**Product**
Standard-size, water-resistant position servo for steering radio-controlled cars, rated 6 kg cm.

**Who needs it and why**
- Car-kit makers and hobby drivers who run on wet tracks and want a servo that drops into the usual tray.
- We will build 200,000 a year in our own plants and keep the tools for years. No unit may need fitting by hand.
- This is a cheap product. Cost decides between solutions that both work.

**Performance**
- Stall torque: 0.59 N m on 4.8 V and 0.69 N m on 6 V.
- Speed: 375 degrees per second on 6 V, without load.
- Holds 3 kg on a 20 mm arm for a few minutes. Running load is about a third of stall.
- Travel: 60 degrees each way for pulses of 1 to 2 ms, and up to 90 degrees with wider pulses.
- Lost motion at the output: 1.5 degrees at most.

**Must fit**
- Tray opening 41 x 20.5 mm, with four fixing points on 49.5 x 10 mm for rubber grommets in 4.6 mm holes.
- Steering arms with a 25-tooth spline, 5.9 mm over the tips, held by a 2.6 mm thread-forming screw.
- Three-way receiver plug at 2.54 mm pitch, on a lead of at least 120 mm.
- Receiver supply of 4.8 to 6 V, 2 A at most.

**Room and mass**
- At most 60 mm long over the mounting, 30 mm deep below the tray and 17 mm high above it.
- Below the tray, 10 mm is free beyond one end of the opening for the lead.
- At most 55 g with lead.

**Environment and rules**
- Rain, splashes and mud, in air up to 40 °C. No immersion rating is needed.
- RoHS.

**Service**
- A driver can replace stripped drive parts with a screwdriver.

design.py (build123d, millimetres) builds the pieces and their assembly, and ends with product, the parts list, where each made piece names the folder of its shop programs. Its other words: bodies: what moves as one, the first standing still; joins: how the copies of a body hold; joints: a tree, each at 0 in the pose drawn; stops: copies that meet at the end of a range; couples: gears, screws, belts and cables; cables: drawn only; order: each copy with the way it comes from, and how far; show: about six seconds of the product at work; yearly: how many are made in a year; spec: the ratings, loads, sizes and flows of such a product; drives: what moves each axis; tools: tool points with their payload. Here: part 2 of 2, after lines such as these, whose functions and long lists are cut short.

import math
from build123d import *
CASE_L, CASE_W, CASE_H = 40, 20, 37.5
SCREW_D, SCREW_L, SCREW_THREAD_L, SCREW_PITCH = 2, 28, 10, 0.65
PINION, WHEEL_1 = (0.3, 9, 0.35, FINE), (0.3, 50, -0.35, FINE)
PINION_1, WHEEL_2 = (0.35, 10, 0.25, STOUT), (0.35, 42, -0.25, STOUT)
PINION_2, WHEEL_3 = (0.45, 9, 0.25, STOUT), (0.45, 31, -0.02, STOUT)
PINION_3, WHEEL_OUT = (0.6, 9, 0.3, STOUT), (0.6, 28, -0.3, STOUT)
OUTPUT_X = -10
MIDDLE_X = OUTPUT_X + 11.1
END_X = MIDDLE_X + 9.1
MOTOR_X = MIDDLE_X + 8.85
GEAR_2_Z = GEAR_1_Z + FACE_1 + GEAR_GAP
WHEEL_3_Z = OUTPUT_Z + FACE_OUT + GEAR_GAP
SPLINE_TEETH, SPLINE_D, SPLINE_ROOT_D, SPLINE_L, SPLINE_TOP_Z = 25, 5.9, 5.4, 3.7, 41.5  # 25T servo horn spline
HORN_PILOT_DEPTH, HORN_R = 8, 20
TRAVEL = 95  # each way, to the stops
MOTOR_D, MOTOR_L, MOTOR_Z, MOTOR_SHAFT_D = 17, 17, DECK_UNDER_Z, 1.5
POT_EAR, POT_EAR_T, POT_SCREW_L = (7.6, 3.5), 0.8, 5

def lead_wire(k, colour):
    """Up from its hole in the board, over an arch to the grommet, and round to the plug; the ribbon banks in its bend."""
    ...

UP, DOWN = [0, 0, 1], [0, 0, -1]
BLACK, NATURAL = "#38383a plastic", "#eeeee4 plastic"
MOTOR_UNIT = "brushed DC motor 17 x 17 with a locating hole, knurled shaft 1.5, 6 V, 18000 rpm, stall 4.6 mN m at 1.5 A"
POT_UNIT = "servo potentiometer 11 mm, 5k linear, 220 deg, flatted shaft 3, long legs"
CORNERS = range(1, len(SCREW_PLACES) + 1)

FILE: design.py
def forming_thread(length, threaded):
    return [{"male": True, "d": SCREW_D, "pitch": -SCREW_PITCH, "from": [0, 0, threaded - length], "to": [0, 0, -length]}]


def spindle(name, body, x, z):
    return {"name": name, "type": "hinge", "on": "case", "moves": body, "at": [x, 0, z], "axis": UP}


def mesh(follows, drive, pinion, wheel, between):
    return {"follows": follows, "drive": drive, "ratio": -wheel[1] / pinion[1], "between": between}


product = {
    "name": "Standard water-resistant servo, 6 kg cm",
    "yearly": 200000,
    "pieces": {
        "Top case": {"folder": "top_case", "material": "PA6-GF30", "finish": BLACK},
        "Middle case": {"folder": "middle_case", "material": "PA6-GF30", "finish": BLACK},
        "Bottom cover": {"folder": "bottom_cover", "material": "PA6-GF30", "finish": BLACK},
        "Label": {"folder": "label", "material": "PET", "finish": "#c4162e plastic"},
        "Output gear": {"folder": "output_gear", "material": "PBT-GF30", "finish": NATURAL},
        "Gear 3": {"folder": "gear_3", "material": "PA6-GF30", "finish": "white plastic"},
        "Gear 2": {"folder": "gear_2", "material": "PBT-GF30", "finish": NATURAL},
        "Gear 1": {"folder": "gear_1", "material": "PA6-GF30", "finish": "white plastic"},
        "Pinion": {"folder": "pinion", "material": "brass C360", "finish": "brass"},
        "Bush": {"folder": "bush", "material": "phosphor bronze", "finish": "bronze"},
        "Seam ring": {"folder": "seam_ring", "material": "silicone", "finish": "black rubber"},
        "Grommet": {"folder": "grommet", "material": "rubber NBR", "finish": "black rubber"},
        "Board": {"folder": "board", "material": "FR4", "finish": "green plastic"},
        "Motor": {"bought": MOTOR_UNIT, "material": "steel", "finish": "zinc steel", "grams": 12},
        "Motor rotor": {"bought": MOTOR_UNIT, "material": "steel", "finish": "steel", "grams": 5.9},
        "Potentiometer": {"bought": POT_UNIT, "material": "PBT-GF30", "finish": "dark green plastic", "grams": 1.4},
        "Potentiometer shaft": {"bought": POT_UNIT, "material": "PBT-GF30", "finish": "grey plastic", "grams": 0.6},
        "Middle pin": {"bought": "hardened dowel pin 1.5 m6 x 14, steel, ISO 8734", "material": "hardened steel, 60 HRC", "finish": "ground steel", "grams": 0.19},
        "End pin": {"bought": "hardened dowel pin 1.5 m6 x 10, steel, ISO 8734", "material": "hardened steel, 60 HRC", "finish": "ground steel", "grams": 0.14},
        "Shaft ring": {"bought": "ORING 6x1", "material": "rubber NBR"},
        "Case screw": {"bought": "thread-forming pan head screw 2 x 28, cross recess, black zinc plated", "material": "steel", "finish": "black zinc steel", "grams": 0.7, "threads": forming_thread(SCREW_L, SCREW_THREAD_L)},
        "Sensor screw": {"bought": "thread-forming pan head screw 2 x 5, cross recess, nickel plated", "material": "steel", "finish": "nickel", "grams": 0.2, "threads": forming_thread(POT_SCREW_L, POT_SCREW_L)},
        "Plug": {"bought": "servo plug, 6 V DC 3 A supply and signal, 3 contacts at 2.54, crimped on a 150 mm lead of 22 AWG", "material": "PA6", "finish": "black plastic", "grams": 0.7},  # its lead, 2.3 g more, stands under cables
    },
    "bodies": {
        "case": ["Middle case-1"],
        "output": ["Output gear-1", "Bush-2", "Potentiometer shaft-1"],
        "gear 3": ["Gear 3-1"],
        "gear 2": ["Gear 2-1"],
        "gear 1": ["Gear 1-1"],
        "rotor": ["Motor rotor-1", "Pinion-1"],
    },
    "joins": [  # the lead is soldered; teeth, pins and shaft ring have a silicone-free PAO grease, and the seam rings go in dry
        ["Middle pin-1", "Middle case-1", "press"],
        ["End pin-1", "Middle case-1", "press"],
        ["Pinion-1", "Motor rotor-1", "press"],
        ["Bush-1", "Top case-1", "press"],
        ["Bush-2", "Output gear-1", "press"],
        ["Motor-1", "Middle case-1", "glue"],
        ["Motor-1", "Board-1", "solder"],  # all solder, on the board's parts and the three wires too, is SAC305: tin with 3% silver and 0.5% copper
        ["Potentiometer-1", "Board-1", "solder"],
        ["Label-1", "Top case-1", "glue"],
    ],
    "joints": [
        {**spindle("output", "output", OUTPUT_X, CASE_H), "range": [-TRAVEL, TRAVEL]},
        spindle("gear 3", "gear 3", MIDDLE_X, WHEEL_3_Z),
        spindle("gear 2", "gear 2", END_X, WHEEL_3_Z),
        spindle("gear 1", "gear 1", MIDDLE_X, GEAR_2_Z),
        spindle("rotor", "rotor", MOTOR_X, MOTOR_Z),
    ],
    "stops": [{"joint": "output", "at": at, "between": ["Output gear-1", "Top case-1"]} for at in (-TRAVEL, TRAVEL)],
    "couples": [
        mesh("gear 3", "output", PINION_3, WHEEL_OUT, ["Gear 3-1", "Output gear-1"]),
        mesh("gear 2", "gear 3", PINION_2, WHEEL_3, ["Gear 2-1", "Gear 3-1"]),
        mesh("gear 1", "gear 2", PINION_1, WHEEL_2, ["Gear 1-1", "Gear 2-1"]),
        mesh("rotor", "gear 1", PINION, WHEEL_1, ["Pinion-1", "Gear 1-1"]),
    ],
    # Friction helps it hold: the rated load takes 0.65 A, which it bears for some minutes, and 0.5 A (1 W) hold 0.45 N m for good. In steady motion, plan for a third of stall.
    "drives": [{"joint": "output", "by": ["Motor-1", "Motor rotor-1"], "rated": 0.59, "peak": 0.69, "speed": 375, "brake": False}],
    "tools": [{"on": "Output gear-1", "at": [OUTPUT_X, -HORN_R, SPLINE_TOP_Z], "payload_kg": 3}],  # 6 kg cm, at the hole of the user's horn
    # Supply rail: 4.8 to 6 V from the receiver, 2 A peak, by the red and brown wires to J1.2 and J1.1; it feeds the regulator U2 and, through the current limiter R3, Q7 and Q8, the bridge.
    # Logic rail: 4 V from U2, 5 mA, for the controller U1, the potentiometer and the thermistor.
    # Motor: from the bridge Q1 to Q4 (12 A each), which drives, brakes or coasts, and gets 1.25 A at most in a stall or a reversal; its two tags are soldered into the board at M1.
    # Potentiometer: its three legs are soldered into the board at RV1; the wiper goes to the controller's converter.
    # Thermistor: R5, beside a tag of the motor, to the controller's converter.
    # Command: a pulse every 20 ms by the yellow wire to J1.3; 1.5 ms is centre, and 0.5 ms gives 60 degrees, up to 90. No brake, stop button or fan.
    # U1 is to coast when pulses cease, to brake the motor to a third of its speed before it reverses it, to fall back to 0.65 A after 2 s of stall, to 0.5 A from 60 C and to nothing from 80 C; its program is not written here
    "cables": [lead_wire(k, colour) for k, colour in zip((-1, 0, 1), ("#8a625a", "#e0503c", "#ecc814"))],
    "order": [
        {"put": ["Middle case-1"]},
        {"put": ["Middle pin-1", "End pin-1"], "from": UP, "travel": 12},
        {"put": ["Potentiometer-1", "Potentiometer shaft-1"], "from": DOWN, "travel": 30},
        {"put": ["Sensor screw-1"], "from": DOWN, "travel": 25},
        {"group": "motor", "steps": [{"put": ["Motor-1", "Motor rotor-1"]}, {"put": ["Pinion-1"], "from": UP, "travel": 5}]},
        {"put": ["@motor"], "from": DOWN, "travel": 25},
        # the grommet is threaded on the lead and the lead soldered to the board outside the case; the tags and legs are then soldered from the open side
        {"group": "loom", "steps": [{"put": ["Plug-1"]}, {"put": ["Grommet-1"], "from": [1, 0, 0], "travel": 20}, {"put": ["Board-1"], "from": DOWN, "travel": 5}]},
        {"put": ["@loom"], "from": DOWN, "travel": 8},
        {"put": ["Gear 1-1"], "from": UP, "travel": 15},
        {"put": ["Gear 2-1"], "from": UP, "travel": 15},
        {"group": "output", "steps": [{"put": ["Output gear-1"]}, {"put": ["Bush-2"], "from": DOWN, "travel": 5}]},
        {"put": ["@output"], "from": UP, "travel": 15},
        {"put": ["Gear 3-1"], "from": UP, "travel": 18},
        {"put": ["Seam ring-1"], "from": UP, "travel": 20},
        {"group": "top", "steps": [{"put": ["Top case-1"]}, {"put": ["Shaft ring-1"], "from": DOWN, "travel": 15}, {"put": ["Bush-1"], "from": DOWN, "travel": 15}]},
        {"put": ["@top"], "from": UP, "travel": 20},  # a polished cone, stuck in the horn's pilot hole for this step, leads the greased ring onto the spline
        {"group": "cover", "steps": [{"put": ["Bottom cover-1"]}, {"put": ["Seam ring-2"], "from": UP, "travel": 5}]},
        {"put": ["@cover"], "from": DOWN, "travel": 8},
        {"put": [f"Case screw-{n}" for n in CORNERS], "from": DOWN, "travel": 32},
        {"put": ["Label-1"], "from": UP, "travel": 8},
    ],
    "show": [
        {"move": {"output": 60}, "seconds": 1},
        {"move": {"output": -60}, "seconds": 1.5},
        {"move": {"output": 90}, "seconds": 1.2},
        {"move": {"output": -90}, "seconds": 1.4},
        {"move": {"output": 0}, "seconds": 0.9},
    ],
    "spec": {
        "grams": 46,
        "size": [None, None, SPLINE_TOP_Z],
        "volts": 6,
        "loads": [{"joint": "output", "newton_metres": 0.82}, {"on": "Output gear-1", "newtons": 41, "way": [0, 1, 0], "at": [OUTPUT_X, 0, SPLINE_TOP_Z]}],  # the most that it gives at stall, and its push on the horn
    },
}
